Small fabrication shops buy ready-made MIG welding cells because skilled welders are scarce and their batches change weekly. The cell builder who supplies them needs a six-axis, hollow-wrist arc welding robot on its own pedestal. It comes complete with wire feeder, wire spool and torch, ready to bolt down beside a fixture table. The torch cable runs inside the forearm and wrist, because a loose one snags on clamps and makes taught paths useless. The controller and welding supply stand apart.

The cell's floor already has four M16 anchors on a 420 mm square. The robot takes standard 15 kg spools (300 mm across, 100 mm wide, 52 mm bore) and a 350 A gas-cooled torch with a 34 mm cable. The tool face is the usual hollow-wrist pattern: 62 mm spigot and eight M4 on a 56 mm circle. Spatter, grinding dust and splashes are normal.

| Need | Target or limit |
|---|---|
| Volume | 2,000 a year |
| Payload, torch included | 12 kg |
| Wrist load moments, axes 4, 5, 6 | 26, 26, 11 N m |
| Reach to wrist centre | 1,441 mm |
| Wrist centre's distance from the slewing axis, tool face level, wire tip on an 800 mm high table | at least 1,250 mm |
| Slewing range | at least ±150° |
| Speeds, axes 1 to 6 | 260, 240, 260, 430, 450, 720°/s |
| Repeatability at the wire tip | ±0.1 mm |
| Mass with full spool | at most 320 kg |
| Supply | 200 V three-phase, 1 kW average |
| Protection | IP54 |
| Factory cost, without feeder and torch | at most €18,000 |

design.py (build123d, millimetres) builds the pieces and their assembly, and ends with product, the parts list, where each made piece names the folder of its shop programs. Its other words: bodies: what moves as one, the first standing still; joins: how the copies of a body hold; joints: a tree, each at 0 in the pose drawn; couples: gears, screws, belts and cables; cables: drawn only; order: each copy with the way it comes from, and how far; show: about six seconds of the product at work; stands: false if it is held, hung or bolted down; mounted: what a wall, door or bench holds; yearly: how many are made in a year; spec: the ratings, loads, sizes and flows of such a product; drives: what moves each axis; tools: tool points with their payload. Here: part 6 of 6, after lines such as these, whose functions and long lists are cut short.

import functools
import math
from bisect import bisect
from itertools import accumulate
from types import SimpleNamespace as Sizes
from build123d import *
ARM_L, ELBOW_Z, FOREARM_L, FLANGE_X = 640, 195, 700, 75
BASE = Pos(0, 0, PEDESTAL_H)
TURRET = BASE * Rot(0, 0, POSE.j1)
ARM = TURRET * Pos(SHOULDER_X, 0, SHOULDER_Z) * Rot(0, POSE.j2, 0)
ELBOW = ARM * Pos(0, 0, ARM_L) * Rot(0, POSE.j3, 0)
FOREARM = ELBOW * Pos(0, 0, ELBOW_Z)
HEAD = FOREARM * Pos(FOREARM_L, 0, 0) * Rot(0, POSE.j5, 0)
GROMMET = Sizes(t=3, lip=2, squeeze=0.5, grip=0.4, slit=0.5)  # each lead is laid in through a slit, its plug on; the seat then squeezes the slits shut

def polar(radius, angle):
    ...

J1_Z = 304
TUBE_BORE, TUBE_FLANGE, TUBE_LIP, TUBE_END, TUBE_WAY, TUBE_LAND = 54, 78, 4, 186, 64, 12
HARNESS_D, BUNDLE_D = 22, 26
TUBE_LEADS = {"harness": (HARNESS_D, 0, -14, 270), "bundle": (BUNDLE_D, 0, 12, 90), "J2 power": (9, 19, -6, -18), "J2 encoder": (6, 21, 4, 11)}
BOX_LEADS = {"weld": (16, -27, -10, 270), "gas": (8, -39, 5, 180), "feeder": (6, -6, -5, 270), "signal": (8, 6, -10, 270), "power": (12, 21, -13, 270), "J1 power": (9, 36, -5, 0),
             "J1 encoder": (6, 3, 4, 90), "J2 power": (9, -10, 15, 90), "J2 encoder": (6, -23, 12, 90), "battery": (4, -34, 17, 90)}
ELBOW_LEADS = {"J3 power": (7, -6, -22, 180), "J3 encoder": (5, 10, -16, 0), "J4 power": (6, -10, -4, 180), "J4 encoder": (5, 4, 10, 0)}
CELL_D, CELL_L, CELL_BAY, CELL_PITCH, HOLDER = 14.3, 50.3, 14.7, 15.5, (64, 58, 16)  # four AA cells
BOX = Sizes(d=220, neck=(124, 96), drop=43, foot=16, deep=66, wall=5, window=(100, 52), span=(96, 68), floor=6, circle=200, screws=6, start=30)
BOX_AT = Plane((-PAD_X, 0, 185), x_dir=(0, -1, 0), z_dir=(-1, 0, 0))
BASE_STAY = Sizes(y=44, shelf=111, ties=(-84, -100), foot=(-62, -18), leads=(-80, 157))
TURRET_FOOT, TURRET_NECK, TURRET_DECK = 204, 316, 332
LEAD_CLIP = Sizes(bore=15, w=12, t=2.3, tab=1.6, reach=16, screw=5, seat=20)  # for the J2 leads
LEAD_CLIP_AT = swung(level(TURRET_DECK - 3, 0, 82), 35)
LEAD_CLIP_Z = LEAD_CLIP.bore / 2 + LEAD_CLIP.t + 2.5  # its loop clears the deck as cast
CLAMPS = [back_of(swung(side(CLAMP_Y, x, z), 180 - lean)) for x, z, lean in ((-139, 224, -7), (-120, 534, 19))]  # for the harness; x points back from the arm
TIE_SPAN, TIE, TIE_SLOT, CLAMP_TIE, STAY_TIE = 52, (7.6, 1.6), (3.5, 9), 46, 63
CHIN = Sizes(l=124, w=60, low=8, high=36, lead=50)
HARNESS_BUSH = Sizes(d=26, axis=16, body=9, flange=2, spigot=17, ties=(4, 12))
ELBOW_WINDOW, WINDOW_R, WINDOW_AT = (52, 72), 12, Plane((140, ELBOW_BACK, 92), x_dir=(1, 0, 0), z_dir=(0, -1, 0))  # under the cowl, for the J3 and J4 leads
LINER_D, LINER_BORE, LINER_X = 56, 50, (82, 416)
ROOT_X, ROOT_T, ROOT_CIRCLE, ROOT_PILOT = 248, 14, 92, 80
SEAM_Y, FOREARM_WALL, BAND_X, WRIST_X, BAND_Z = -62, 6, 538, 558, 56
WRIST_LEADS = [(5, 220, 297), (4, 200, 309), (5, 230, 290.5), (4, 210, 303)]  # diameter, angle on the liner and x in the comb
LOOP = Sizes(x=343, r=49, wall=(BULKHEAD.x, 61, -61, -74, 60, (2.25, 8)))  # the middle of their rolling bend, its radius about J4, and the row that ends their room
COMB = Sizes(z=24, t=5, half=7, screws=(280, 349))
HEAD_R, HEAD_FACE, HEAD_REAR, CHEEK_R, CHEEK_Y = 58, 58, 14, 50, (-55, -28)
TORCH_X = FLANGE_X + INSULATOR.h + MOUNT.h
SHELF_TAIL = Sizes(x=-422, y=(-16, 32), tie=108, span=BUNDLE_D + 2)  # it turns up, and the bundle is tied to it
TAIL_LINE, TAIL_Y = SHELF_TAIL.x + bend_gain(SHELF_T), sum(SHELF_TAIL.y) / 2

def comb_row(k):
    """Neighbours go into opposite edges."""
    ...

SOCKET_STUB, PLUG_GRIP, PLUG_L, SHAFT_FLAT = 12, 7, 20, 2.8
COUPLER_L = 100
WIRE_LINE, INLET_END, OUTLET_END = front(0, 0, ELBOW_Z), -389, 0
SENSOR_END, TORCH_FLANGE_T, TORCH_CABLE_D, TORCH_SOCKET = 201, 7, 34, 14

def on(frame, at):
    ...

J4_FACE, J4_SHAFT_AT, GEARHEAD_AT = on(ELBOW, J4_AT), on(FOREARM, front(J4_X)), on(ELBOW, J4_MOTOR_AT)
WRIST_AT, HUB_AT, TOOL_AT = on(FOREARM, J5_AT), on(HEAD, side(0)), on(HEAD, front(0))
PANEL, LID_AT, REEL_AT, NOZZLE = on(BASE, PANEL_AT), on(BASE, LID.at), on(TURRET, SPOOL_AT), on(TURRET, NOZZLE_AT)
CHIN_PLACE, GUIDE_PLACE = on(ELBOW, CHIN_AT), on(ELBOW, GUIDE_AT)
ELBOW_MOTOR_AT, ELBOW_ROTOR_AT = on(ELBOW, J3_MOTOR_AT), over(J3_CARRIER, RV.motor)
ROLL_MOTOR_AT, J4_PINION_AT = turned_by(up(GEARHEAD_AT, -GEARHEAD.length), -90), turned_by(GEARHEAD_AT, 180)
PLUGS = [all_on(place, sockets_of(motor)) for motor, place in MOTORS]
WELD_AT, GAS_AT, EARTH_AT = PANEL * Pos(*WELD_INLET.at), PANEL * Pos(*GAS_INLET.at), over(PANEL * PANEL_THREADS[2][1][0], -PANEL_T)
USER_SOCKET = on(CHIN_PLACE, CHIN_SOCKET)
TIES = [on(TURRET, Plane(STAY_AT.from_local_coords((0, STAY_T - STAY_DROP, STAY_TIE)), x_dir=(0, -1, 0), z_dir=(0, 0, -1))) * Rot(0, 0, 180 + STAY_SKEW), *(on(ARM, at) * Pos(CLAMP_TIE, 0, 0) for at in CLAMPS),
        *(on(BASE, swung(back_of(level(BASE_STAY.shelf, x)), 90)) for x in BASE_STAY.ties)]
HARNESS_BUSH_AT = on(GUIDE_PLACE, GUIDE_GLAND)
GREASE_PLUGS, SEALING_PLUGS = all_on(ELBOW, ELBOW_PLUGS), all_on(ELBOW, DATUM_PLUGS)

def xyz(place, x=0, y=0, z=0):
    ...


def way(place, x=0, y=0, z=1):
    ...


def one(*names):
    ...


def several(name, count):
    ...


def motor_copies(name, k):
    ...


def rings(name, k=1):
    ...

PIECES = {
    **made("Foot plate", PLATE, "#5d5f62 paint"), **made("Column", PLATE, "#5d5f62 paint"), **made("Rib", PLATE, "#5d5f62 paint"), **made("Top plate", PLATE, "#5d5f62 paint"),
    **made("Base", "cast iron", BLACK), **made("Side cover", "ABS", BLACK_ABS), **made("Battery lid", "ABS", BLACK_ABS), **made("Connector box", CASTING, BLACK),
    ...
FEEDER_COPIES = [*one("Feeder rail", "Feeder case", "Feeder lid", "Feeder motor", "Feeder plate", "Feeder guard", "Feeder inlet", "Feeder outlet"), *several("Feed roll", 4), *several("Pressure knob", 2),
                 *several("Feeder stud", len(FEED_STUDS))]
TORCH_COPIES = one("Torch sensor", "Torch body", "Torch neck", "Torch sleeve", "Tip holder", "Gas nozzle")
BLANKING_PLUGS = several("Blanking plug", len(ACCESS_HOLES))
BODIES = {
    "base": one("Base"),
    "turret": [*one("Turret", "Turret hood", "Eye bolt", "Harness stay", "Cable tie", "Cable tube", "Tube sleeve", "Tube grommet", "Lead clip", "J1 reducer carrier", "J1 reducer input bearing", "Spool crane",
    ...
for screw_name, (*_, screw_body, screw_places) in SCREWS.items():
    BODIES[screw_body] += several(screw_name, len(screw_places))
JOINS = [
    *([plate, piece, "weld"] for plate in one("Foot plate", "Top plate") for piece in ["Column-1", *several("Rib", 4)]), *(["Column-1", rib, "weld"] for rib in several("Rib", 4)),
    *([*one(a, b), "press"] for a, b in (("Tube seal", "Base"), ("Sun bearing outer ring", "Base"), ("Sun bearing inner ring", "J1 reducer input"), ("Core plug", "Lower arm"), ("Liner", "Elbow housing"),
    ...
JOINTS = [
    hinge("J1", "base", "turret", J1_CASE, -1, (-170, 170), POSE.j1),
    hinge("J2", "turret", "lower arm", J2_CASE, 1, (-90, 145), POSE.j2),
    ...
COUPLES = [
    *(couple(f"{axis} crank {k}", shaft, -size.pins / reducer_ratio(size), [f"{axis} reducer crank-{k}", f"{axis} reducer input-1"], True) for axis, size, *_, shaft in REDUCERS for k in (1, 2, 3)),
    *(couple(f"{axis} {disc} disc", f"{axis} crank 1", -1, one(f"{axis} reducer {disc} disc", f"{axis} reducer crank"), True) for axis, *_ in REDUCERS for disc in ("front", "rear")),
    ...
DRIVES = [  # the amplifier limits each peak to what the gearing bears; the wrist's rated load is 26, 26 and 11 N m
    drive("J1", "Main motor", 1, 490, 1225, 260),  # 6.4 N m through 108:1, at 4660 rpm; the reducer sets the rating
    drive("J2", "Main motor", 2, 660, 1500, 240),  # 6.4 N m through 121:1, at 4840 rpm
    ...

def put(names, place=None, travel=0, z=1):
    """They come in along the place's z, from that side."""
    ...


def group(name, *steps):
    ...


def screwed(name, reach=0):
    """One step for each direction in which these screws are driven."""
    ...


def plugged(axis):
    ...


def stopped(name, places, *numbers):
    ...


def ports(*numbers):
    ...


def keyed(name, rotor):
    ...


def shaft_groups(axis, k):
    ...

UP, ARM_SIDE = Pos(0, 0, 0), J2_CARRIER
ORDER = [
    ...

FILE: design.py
    put(["@J2 motor"], ARM_SIDE, 170), *screwed("J2 motor screw"), *plugged(2),
    group("J4 shaft", put(one("J4 shaft")), put(rings("J4 bearing"), J4_FACE, 30, -1), put(one("J4 gear"), J4_FACE, 30, -1), *screwed("J4 gear screw")),
    group("J4 ring", put(one("J4 ring")), put(one("J4 seal"), J4_FACE, 30)),
    group("J4 motor", put([*motor_copies("Roll motor", 1), *one("Gearhead case", "Gearhead bearing", "Gearhead output"), *several("Gearhead planet", 3)]),
          keyed("Gearhead key-1", J4_PINION_AT), put(one("J4 pinion"), J4_FACE, 40), put(["End washer-2"], J4_FACE, 20), *screwed("J4 pinion screw"), *plugged(4)),
    group("elbow", put(one("Elbow housing")), put(one("J4 rear seal"), J4_FACE, 70), put(["@J4 shaft"], J4_FACE, 70), put(["@J4 ring"], J4_FACE, 40), *screwed("J4 ring screw"),
          put(one("Eccentric O-ring"), J4_FACE, 30, -1), put(one("J4 eccentric"), J4_FACE, 30, -1), put(one("Gearhead O-ring"), J4_FACE, 30, -1), put(["@J4 motor"], J4_FACE, 140, -1), *screwed("J4 motor screw"),
          *stopped("Grease plug", GREASE_PLUGS), *ports(5, 6, 7), *stopped("Sealing plug", SEALING_PLUGS), put(["Case dowel-3"], ARM_SIDE, 70, -1)),
    put(["@elbow"], ARM_SIDE, 130), *screwed("J3 case screw"),
    group("J3 motor", put(motor_copies("Elbow motor", 1)), put(one("Elbow motor O-ring"), ELBOW_MOTOR_AT, 40), keyed("Motor key-3", ELBOW_ROTOR_AT), put(one("J3 reducer input"), ELBOW_ROTOR_AT, 40), *screwed("J3 input screw")),
    put(["@J3 motor"], ARM_SIDE, 150), *screwed("J3 motor screw"), *plugged(3),
    group("J5 hub", put(one("J5 hub")), put(rings("Shaft bearing", 5), HUB_AT, 20, -1), put(one("Transfer shaft"), HUB_AT, 80, -1), put(one("Transfer spacer"), HUB_AT, 60),
          put(rings("Shaft bearing", 6), HUB_AT, 50)),
    group("flange", put(one("Tool flange")), put(rings("J6 bearing"), TOOL_AT, 60, -1), put(one("J6 bearing shim"), TOOL_AT, 50, -1), put(one("Face gear shim"), TOOL_AT, 50, -1),
          put(one("Face gear"), TOOL_AT, 50, -1), *screwed("Face gear screw")),
    group("J6 ring", put(one("J6 ring")), put(one("J6 seal"), TOOL_AT, 30)),
    group("head", put(one("Wrist head")), put(one("J6 rear seal"), TOOL_AT, 60), put(["@J5 hub"], HUB_AT, 40), *screwed("J5 hub screw"), put(["@flange"], TOOL_AT, 70), put(["@J6 ring"], TOOL_AT, 30),
          *screwed("J6 ring screw"), *ports(10, 11)),
    group("J5 ring", put(one("J5 ring")), put(one("J5 seal"), HUB_AT, 30, -1)),
    *shaft_groups("J5", 1), *shaft_groups("J6", 2),
    group("wrist", put(one("Wrist housing")), put(rings("J5 bearing"), HUB_AT, 30, -1), put(["@J5 ring"], HUB_AT, 30, -1), *screwed("J5 ring screw"), put(["@head"], HUB_AT, 70, -1),
          put(one("J5 bearing shim"), HUB_AT, 70), put(one("J5 gear shim"), HUB_AT, 70), put(one("J5 hypoid ring"), HUB_AT, 70), *screwed("J5 gear screw", 30), put(several("Pinion shim", 2), J4_FACE, 110, -1),
          *(put([f"@{axis} pinion shaft"], J4_FACE, 150, -1) for axis in ("J5", "J6")), put(one("J6 gear shim"), HUB_AT, 70),
          {"put": one("Transfer key"), "path": [way(HUB_AT, 8, 0, 0), way(HUB_AT, z=60)]}, put(one("J6 hypoid ring"), HUB_AT, 70), put(["End washer-3"], HUB_AT, 30), *screwed("J6 gear screw"),
          put(several("Wrist dowel", 2), J4_FACE, 20, -1), *ports(8, 9)),
    group("forearm", put(one("Forearm")), put(one("Liner seal"), J4_FACE, 170, -1),  # on the bench, where a straight driver reaches the wrist's screws from behind the root
          *({"put": [f"@{axis} motor"], "path": [way(J4_FACE, z=-35), way(ARM_SIDE, z=-80)]} for axis in ("J5", "J6")), *screwed("Wrist motor screw"), put(["@wrist"], J4_FACE, 50),
          *screwed("Wrist screw", BAND_X - ROOT_X)),
    put(["Case dowel-4"], J4_FACE, 20), put(["@forearm"], J4_FACE, 40), *screwed("Forearm screw", BAND_X - ROOT_X), put(BLANKING_PLUGS, J4_FACE, 200),
    group("liner", put(one("Liner")), put(["End washer-4"], ELBOW, 20)), put(["@liner"], J4_FACE, 360, -1), *screwed("Keeper screw"),
    *({"put": [tie], "in_place": "tied"} for tie in several("Liner tie", 2)), put(one("Lead comb"), ARM_SIDE, 80, -1), *screwed("Comb screw"), *plugged(5), *plugged(6),
    group("wrist cover", put(one("Wrist cover")), put(one("Wrist cover O-ring"), HUB_AT, 20, -1)), put(["@wrist cover"], HUB_AT, 30), *screwed("Wrist cover screw"),
    put(one("Forearm cover"), ARM_SIDE, 80, -1), *screwed("Forearm cover screw"),
    put(one("Elbow grommet"), ARM_SIDE, 20), put(one("Motor cowl"), ARM_SIDE, 150), *screwed("Cowl screw", 60),
    group("junction cover", put(one("Junction cover")), put(one("User socket"), USER_SOCKET, 30), {"put": one("User socket nut"), "path": [way(USER_SOCKET, z=-9), way(CHIN_PLACE, z=-50)]}),
    put(["@junction cover"], CHIN_PLACE, 30), *screwed("Junction cover screw", 20),
    group("harness bush", put(one("Harness bush")), *({"put": [tie], "in_place": "tied"} for tie in several("Harness tie", 2))), put(["@harness bush"], GUIDE_PLACE, 30),
    put(one("Harness guide"), GUIDE_PLACE, 40), *screwed("Guide screw", 20),
    put(one("Tube grommet"), UP, 40), put(one("Lead clip"), UP, 20), *screwed("Lead clip screw"), *({"put": [tie], "in_place": "tied"} for tie in [*several("Cable tie", len(TIES)), "Lead tie-1"]),
    put(one("Turret hood"), ARM_SIDE, 290), *screwed("Hood screw"),
    put(one("Side cover"), Rot(90, 0, 0), 190), *screwed("Side cover screw"), put(one("Connector box"), PANEL, 40), *screwed("Connector box screw", 60), put(one("Box grommet"), PANEL, 70),
    group("panel", put(one("Connector panel")), put(one("Panel socket", "Signal socket", "Weld inlet", "Gas inlet"), PANEL, 40), *screwed("Socket screw"),
          put([*one("Weld inlet nut", "Gas inlet nut", "Earth washer"), *several("Standoff", 4)], PANEL, 40, -1), *screwed("Earth screw"), put(one("Battery board"), PANEL, 30, -1), *screwed("Board screw")),
    put(["@panel"], PANEL, 50), *screwed("Panel screw"),
    put(one("Battery holder"), LID_AT, 40), *screwed("Battery holder screw"), put(several("Cell", 4), LID_AT, 40), put(one("Battery lid"), LID_AT, 40), *screwed("Battery lid screw"),
    group("insulator", put(one("Insulator")), put(one("Flange bush"), TOOL_AT, 20, -1)), put(["Tool dowel-1"], TOOL_AT, 20), put(["@insulator"], TOOL_AT, 80), *screwed("Insulator screw"),
    put(["Tool dowel-2"], TOOL_AT, 20), put(one("Torch mount"), TOOL_AT, 30), *screwed("Mount screw", 30), put(["Tool dowel-3"], TOOL_AT, 20), put(TORCH_COPIES, TOOL_AT, 30), *screwed("Torch screw", 20),
    {"put": one("Feeder shelf"), "path": [way(ELBOW, z=6), way(ELBOW, -200, 0, 0)]}, *screwed("Shelf screw"), put(FEEDER_COPIES, ELBOW, 60), *screwed("Feeder screw"),
    {"put": one("Bundle tie"), "in_place": "tied"},
    put(one("Spool spindle", "Spool sleeve"), REEL_AT, 110), *screwed("Spindle screw"), put(one("Reel", "Wire coil"), REEL_AT, 140), put(one("Spool nut"), REEL_AT, 30),
    put(one("Conduit coupler"), NOZZLE, 30), put(one("Conduit coupler nut"), NOZZLE, 14, -1),
]


# ---------------------------------------------------------------- Cables
def cable(d, finish, *legs):
    """Each leg is a body, a frame, and points in that frame; the cable runs smoothly through them."""
    points = [(link, (frame * Pos(*point)).position) for link, frame, *run in legs for point in run]
    steps = [(b - a) / (b - a).length ** 2 for (_, a), (_, b) in zip(points, points[1:])]
    ways = [(a + b).normalized() for a, b in zip(steps[:1] + steps, steps + steps[-1:])]
    return {"d": d, "finish": finish, "through": [[link, [round(v, 2) for v in point], [round(v, 4) for v in heading]] for (link, point), heading in zip(points, ways)]}


def into(link, axis, k):
    """The last leg, into an axis's power plug (0) or encoder plug (1)."""
    return link, PLUGS[axis - 1][k], (0, 0, PLUG_L + 6), (0, 0, PLUG_L)


def clamped(x, d):
    return [("lower arm", on(ARM, at), *((CLAMP_TIE + x, -along, -d / 2 - 0.5) for along in run)) for at, run in zip(CLAMPS, ((12, -12), (12, -12)))]


def on_stay(x, d):
    return "turret", TIES[0], *((x, along, -d / 2 - 0.2) for along in (-9, 9))


def through_box(lead, before, after):
    """From the panel through the box's grommet."""
    _, x, y, _ = BOX_LEADS[lead]
    return [("base", BASE, *before), ("base", on(BASE, BOX_AT), (x, y - BOX.drop, BOX.floor + GROMMET.t / 2)), ("base", BASE, *after)]


def from_stay(lead):
    """The harness or the bundle lies on the base's stay, and bends up at three diameters into the cable tube."""
    (d, _, y, _), r = TUBE_LEADS[lead], 3 * BUNDLE_D
    z = BASE_STAY.shelf + d / 2 + 0.5
    return [("base", BASE, (SHEATH_X, y, z), (-r - 4, y, z), *((u - r, y, z + r + v) for u, v in (polar(r, a) for a in range(-90, 1, 30))), (0, y, z + r + 4)),
            ("turret", TURRET, (0, y, J1_Z - 8), (0, y, J1_Z + 12), (-2, y, TURRET_DECK + 6))]


def through_j1(lead, aside, slack, rise):
    """A J2 lead is tied to the base's stay, hangs in a slack loop, and is clipped again on the turret's deck. It lies aside of the middle of tie and clip."""
    (d, x, y, _), (u, z) = TUBE_LEADS[lead], BASE_STAY.leads
    return [("base", BASE, *((u + along, BASE_STAY.y - d / 2 - 0.5, z + aside) for along in (-6, 6)), *slack, (x, y, TUBE_END - 4), (x, y, TUBE_END + 14)),
            ("turret", TURRET, (x, y, J1_Z - 14), (x, y, J1_Z + 12), *rise), ("turret", on(TURRET, LEAD_CLIP_AT), *((LEAD_CLIP.reach + aside, along, LEAD_CLIP_Z) for along in (-6, 6)))]


def through_window(lead, before, after):
    """From the elbow's hollow through its grommet to a motor under the cowl."""
    _, x, z, _ = ELBOW_LEADS[lead]
    return [("elbow", ELBOW, *before), ("elbow", on(ELBOW, WINDOW_AT), (x, z, -GROMMET.t / 2)), ("elbow", ELBOW, *after)]


def from_guide(k):
    """One of the leads that the harness splits into, under its guide."""
    y, z = polar(7.5, 45 * k)
    return "elbow", ELBOW, (250, y - 41, z + 68), (222, y - 41, z + 68)


def through_j4(k):
    """A wrist lead is tied along the liner through J4's bore. Beyond it, it lies against the room's wall, which guides it, doubles back and leaves through the comb.
    The bend rolls 95 degrees when J4 turns 190; its radius is 8.5 to 10.5 diameters, and neighbours lie 1.5 apart."""
    d, angle, x = WRIST_LEADS[k]
    (y, z), bend = polar((LINER_D + d) / 2, angle), LOOP.x - x
    out = [(LOOP.x + bend - 8, *polar(34, angle - 22)), *((LOOP.x + bend, *polar(r, a)) for r, a in ((43, angle - 62), (LOOP.r, 110), (LOOP.r, 74), (LOOP.r, 37)))]
    turn_back = [(LOOP.x + u, *polar(LOOP.r, -math.degrees(v / LOOP.r))) for u, v in (polar(bend, a) for a in range(0, 181, 45))]
    back, row = [(x, *polar(LOOP.r, a)) for a in (37, 74, 108)], COMB.z + comb_row(k)
    return [("elbow", ELBOW, (188, y - 12, 88), (138, y - 4, z + ELBOW_Z - 48), (142, y, z + ELBOW_Z - 9), (172, y, z + ELBOW_Z)),
            ("elbow", FOREARM, (190, y, z), (290, y, z), (LOOP.x + bend - 32, y, z), *out, *turn_back[:2]),
            ("forearm", FOREARM, *turn_back[2:], *back, (x, -36, row + 7), (x, SEAM_Y + 2, row), (x, SEAM_Y - COMB.t - 2, row))]


SHEATH, POWER, SIGNAL = "black rubber", "#23272e plastic", "#3d4148 plastic"
SHEATH_X = -112  # in the base, where the leads are gathered into the harness and the bundle
# Rails, from the controller's cabinet through the two panel sockets:
#   motors: six three-phase outputs of the servo amplifier, 200 V; rated and peak 12 and 28 A (J1, J2), 6 and 14 A (J3), 3 and 6 A (J4), 2.6 and 6 A (J5, J6)
#     power socket: J1 to J3 on its nine 40 A poles, J4 to J6 and the brakes on its 10 A poles; the motors' plugs bear 30 A, the wrist's 8 A
#   earth: from the power socket to the panel's screw, and in each motor's power lead to its housing and the link that this is screwed to
#   brakes: 24 V 3 A from the stop board, which opens it and the amplifier's contactor at an emergency stop; in each motor's power lead
#   encoders: 5 V 1.5 A and six serial channels of the axis board; signal socket; 6 V backup from four cells through the battery board's fuse and diode
#   user socket: 24 V 1 A and eight signals, in the harness
#   welding: 350 A through the weld inlet and 70 mm2 of cable, with gas and, from the signal socket, the feeder's 42 V 3 A, tachometer and breakaway switch, in the sleeved bundle
CABLES = [
    # Both keep inside the lower arm's plane of swing until they pass under its hub.
    cable(HARNESS_D, SHEATH, *from_stay("harness"),
          ("turret", TURRET, (-36, 0, 397), (-100, 37, 417), (-165, 40, 396), (-206, -14, 362), (-184, -75, 343), (-128, -106, 335), (-51, -116, 329)), on_stay(13, HARNESS_D),
          ("turret", TURRET, (90, -196, 345), (116, -238, 386), (90, -258, 436)),
          ("lower arm", ARM, (-44, -240, 60), (-114, -200, 124)), *clamped(-14, HARNESS_D)[:1], ("lower arm", ARM, (-182, -149, 345), (-174, -149, 455)), *clamped(-14, HARNESS_D)[1:],
          ("lower arm", ARM, (-122, -172, 622), (-50, -218, 652)), ("elbow", ELBOW, (45, -228, 19), (135, -218, 30), (208, -182, 50), (242, -130, 64)),
          ("elbow", HARNESS_BUSH_AT, *((0, 0, z) for z in (HARNESS_BUSH.body + HARNESS_BUSH.spigot, HARNESS_BUSH.body, -18)))),
    cable(BUNDLE_D, SHEATH, *from_stay("bundle"),
          ("turret", TURRET, (-33, 27, 401), (-102, 65, 432), (-191, 73, 419), (-249, 20, 388), (-236, -50, 344), (-190, -83, 320), (-107, -109, 308), (-43, -158, 323)), on_stay(-11.5, BUNDLE_D),
          ("turret", TURRET, (64, -219, 339), (78, -272, 370), (44, -296, 414)),
          ("lower arm", ARM, (-74, -256, 54), (-144, -202, 120)), *clamped(12, BUNDLE_D)[:1], ("lower arm", ARM, (-210, -150, 345), (-200, -150, 455)), *clamped(12, BUNDLE_D)[1:],
          # Its slack for J3's whole range lies in a bow under the shelf and beyond its far side
          ("lower arm", ARM, (-152, -99, 643)), ("elbow", ELBOW, (-162, -15, -33), (-182, 67, 2), (-211, 136, 52), (-285, 180, 72), (-364, 177, 42), (-423, 92, 16), (-433, 42, 38),
           *((SHELF_TAIL.x - BUNDLE_D / 2 - 0.3, TAIL_Y, SHELF_TAIL.tie + along) for along in (-8, 12)), (-406, 22, 164), (-346, 50, 178), (-280, 62, 166), (-260, 62, 165))),
    cable(TORCH_CABLE_D, "#23272e plastic", ("elbow", ELBOW, (OUTLET_END, 0, ELBOW_Z), (LINER_X[0], 0, ELBOW_Z), (LINER_X[1] - 40, 0, ELBOW_Z)),
          ("forearm", FOREARM, (440, 0, 14), (495, 0, 54), (542, 0, 85), (594, 0, 96), (648, 0, 80), (685, 0, 40)), ("head", HEAD, (HEAD_REAR + 16, 0, 0)), ("flange", HEAD, (100, 0, 0), (TORCH_X + TORCH_SOCKET, 0, 0))),
    cable(10, SHEATH, ("elbow", ELBOW, (INLET_END, 0, ELBOW_Z), (INLET_END - 15, 0, ELBOW_Z), (-554, 26, 132), (-721, 106, 21), (-864, 209, -104)),
          ("turret", TURRET, (-1152, 321, 796), (-1130, 404, 750), (-1005, 453, 790), (-855, 440, 847), (-642, 393, 914), (-444, 333, 933), (-323, 299, 874), (-264, 279, 774)),
          ("turret", NOZZLE, (0, 0, COUPLER_L + 12), (0, 0, COUPLER_L))),
    cable(1, "copper", ("turret", NOZZLE, (0, 0, -16), (0, 0, -30)), ("turret", TURRET, (-244, 268, 518))),
    cable(5, "#8b8f94 plastic", ("elbow", USER_SOCKET, (0, 0, 19), (0, 0, 25)), ("elbow", ELBOW, (272, -34, 12), (294, -34, -20), (262, -34, -48)),
          ("elbow", CHIN_PLACE, (CHIN.lead, 0, CHIN.high + 8), (CHIN.lead, 0, CHIN.high - 5))),

    # in the base
    cable(12, POWER, *through_box("power", [(-209, -21, 133), (-185, -20, 129)], [(-135, -20, 128), (SHEATH_X, -18, 122)])),
    cable(8, SIGNAL, *through_box("signal", [(-209, 18, 130), (-190, 1, 130)], [(-136, -5, 130), (SHEATH_X, -8, 125)])),
    cable(16, SHEATH, *through_box("weld", [(-202, 72, 155), (-194, 54, 145), (-177, 35, 135)], [(-134, 21, 129), (SHEATH_X, 16, 126)])),
    cable(8, "#2f6db5 plastic", *through_box("gas", [(-202, 74, 193), (-201, 57, 171), (-180, 42, 151)], [(-134, 34, 143), (SHEATH_X, 18, 129)])),
    cable(6, SIGNAL, *through_box("feeder", [(-209, 17, 143), (-187, 9, 138)], [(-135, 7, 135), (SHEATH_X, 5, 128)])),
    cable(4, "#b9c72e plastic", ("base", EARTH_AT, (-5, 0, 2), (-14, 0, 4)), ("base", BASE, (-204, -36, 207), (-200, -30, 192), (-209, -28, 180))),
    cable(9, POWER, *through_box("J1 power", [(-209, -38, 138), (-184, -36, 138)], [(-136, -43, 129), (-125, -60, 108), (-123, -82, 73)]), into("base", 1, 0)),
    cable(6, SIGNAL, *through_box("J1 encoder", [(-209, 17, 152), (-187, -1, 147)], [(-137, -8, 146), (-120, -35, 140), (-110, -46, 96), (-120, -62, 46), (-108, -85, 26)]), into("base", 1, 1)),
    cable(9, POWER, *through_box("J2 power", [(-209, -16, 162), (-187, 4, 158)], [(-126, 18, 155)]),
          *through_j1("J2 power", -3, [(-34, 41, 136), (16, 53, 112), (49, 29, 113), (47, -1, 133), (30, -10, 156)], [(25, 4, 347), (33, 26, 359), (32, 52, 356)]),
          ("turret", TURRET, (-24, 116, 347), (-54, 117, 373), (-62, 117, 411), (-47, 117, 441)), into("turret", 2, 0)),
    cable(6, SIGNAL, *through_box("J2 encoder", [(-209, 28, 156), (-185, 26, 155)], [(-122, 33, 159)]),
          *through_j1("J2 encoder", 4.5, [(-31, 41, 148), (14, 46, 133), (34, 25, 140), (31, 8, 160)], [(22, 10, 341), (39, 32, 352), (40, 62, 348)]),
          ("turret", TURRET, (1, 125, 357), (-15, 134, 396), (-20, 142, 430), (-15, 148, 445)), into("turret", 2, 1)),
    cable(4, "#c0281e plastic", *through_box("battery", [(-200, 27, 241), (-188, 29, 229), (-186, 33, 203), (-182, 36, 168)], [(-138, 39, 161), (-110, 60, 138), (-2, 64, 86)]),
          ("base", LID_AT, (-18, -35, -18), (-18, -35, 3), (-18, -HOLDER[1] / 2, 12))),
    cable(4, SIGNAL, ("base", BASE, (-200, -18.5, 241), (-191, -17, 234), (-188, 4, 210), (-190, 22, 188), (-209, 28, 178))),

    # in the elbow and the forearm
    cable(7, POWER, from_guide(7), *through_window("J3 power", [(177, -22, 62), (138, 0, 63)], [(135, 76, 62), (127, 98, 33), (110, 108, 6)]), into("elbow", 3, 0)),
    cable(5, SIGNAL, from_guide(0), *through_window("J3 encoder", [(182, -18, 70), (152, 6, 73)], [(147, 85, 68), (133, 122, 44), (112, 139, 9)]), into("elbow", 3, 1)),
    cable(6, POWER, from_guide(6), *through_window("J4 power", [(166, -37, 71), (126, -2, 82)], [(121, 71, 83), (86, 75, 72), (57, 62, 81)]), into("elbow", 4, 0)),
    cable(5, SIGNAL, from_guide(1), *through_window("J4 encoder", [(177, -17, 88), (145, 5, 100)], [(134, 80, 100), (84, 84, 98), (38, 66, 88)]), into("elbow", 4, 1)),
    *(cable(d, (POWER, SIGNAL)[k % 2], from_guide(2 + k), *through_j4(k), into("forearm", 5 + k // 2, k % 2)) for k, (d, *_) in enumerate(WRIST_LEADS)),
    cable(4, SIGNAL, ("elbow", USER_SOCKET, (0, 0, -10), (0, 0, -14)), ("elbow", CHIN_PLACE, (36, 0, 2), (36, 0, -18)), ("elbow", ELBOW, (186, -38, 56), (212, -41, 68), (250, -41, 68))),
]

SHOW = [
    {"move": {"J1": 35, "J2": 45, "J3": -20, "J5": -35}, "seconds": 1.2},
    {"move": {"J1": 30, "J2": 66, "J3": -26, "J4": 35, "J5": -30, "J6": -140}, "seconds": 0.8},
    {"move": {"J1": 3, "J2": 56, "J3": -12, "J4": 0, "J5": -40, "J6": 0, "spool": 40}, "seconds": 1.4, "steady": True},
    {"move": {"J1": -26, "J2": 66, "J3": -26, "J4": -35, "J5": -30, "J6": 140, "spool": 80}, "seconds": 1.4, "steady": True},
    {"move": {"J1": 0, "J2": 0, "J3": 0, "J4": 0, "J5": 0, "J6": 0}, "seconds": 1.4},
]

product = {
    "name": "Six-axis hollow-wrist arc welding robot, 12 kg, 1441 mm",
    "yearly": 2000,
    "pieces": PIECES,
    "bodies": BODIES,
    "joins": JOINS,
    "joints": JOINTS,
    "couples": COUPLES,
    "drives": DRIVES,
    "tools": [{"on": "Tool flange-1", "at": xyz(TOOL_AT, z=FLANGE_X), "payload_kg": 12}],
    "cables": CABLES,
    "order": ORDER,
    "show": SHOW,
    "stands": False,
    "mounted": ["Foot plate-1", *several("Anchor", 4)],
    "spec": {"grams": 145000 + 107000 + 32000,  # the arm; the pedestal; feeder, spool, torch and their holders, an estimate
             "volts": 200, "watts": 1000,
             "ip": 54},  # motors and plugs are sealed themselves, and grommets shut the rest in; the beads of silicone under the covers, lid and panel and round the battery's lead are left off
}
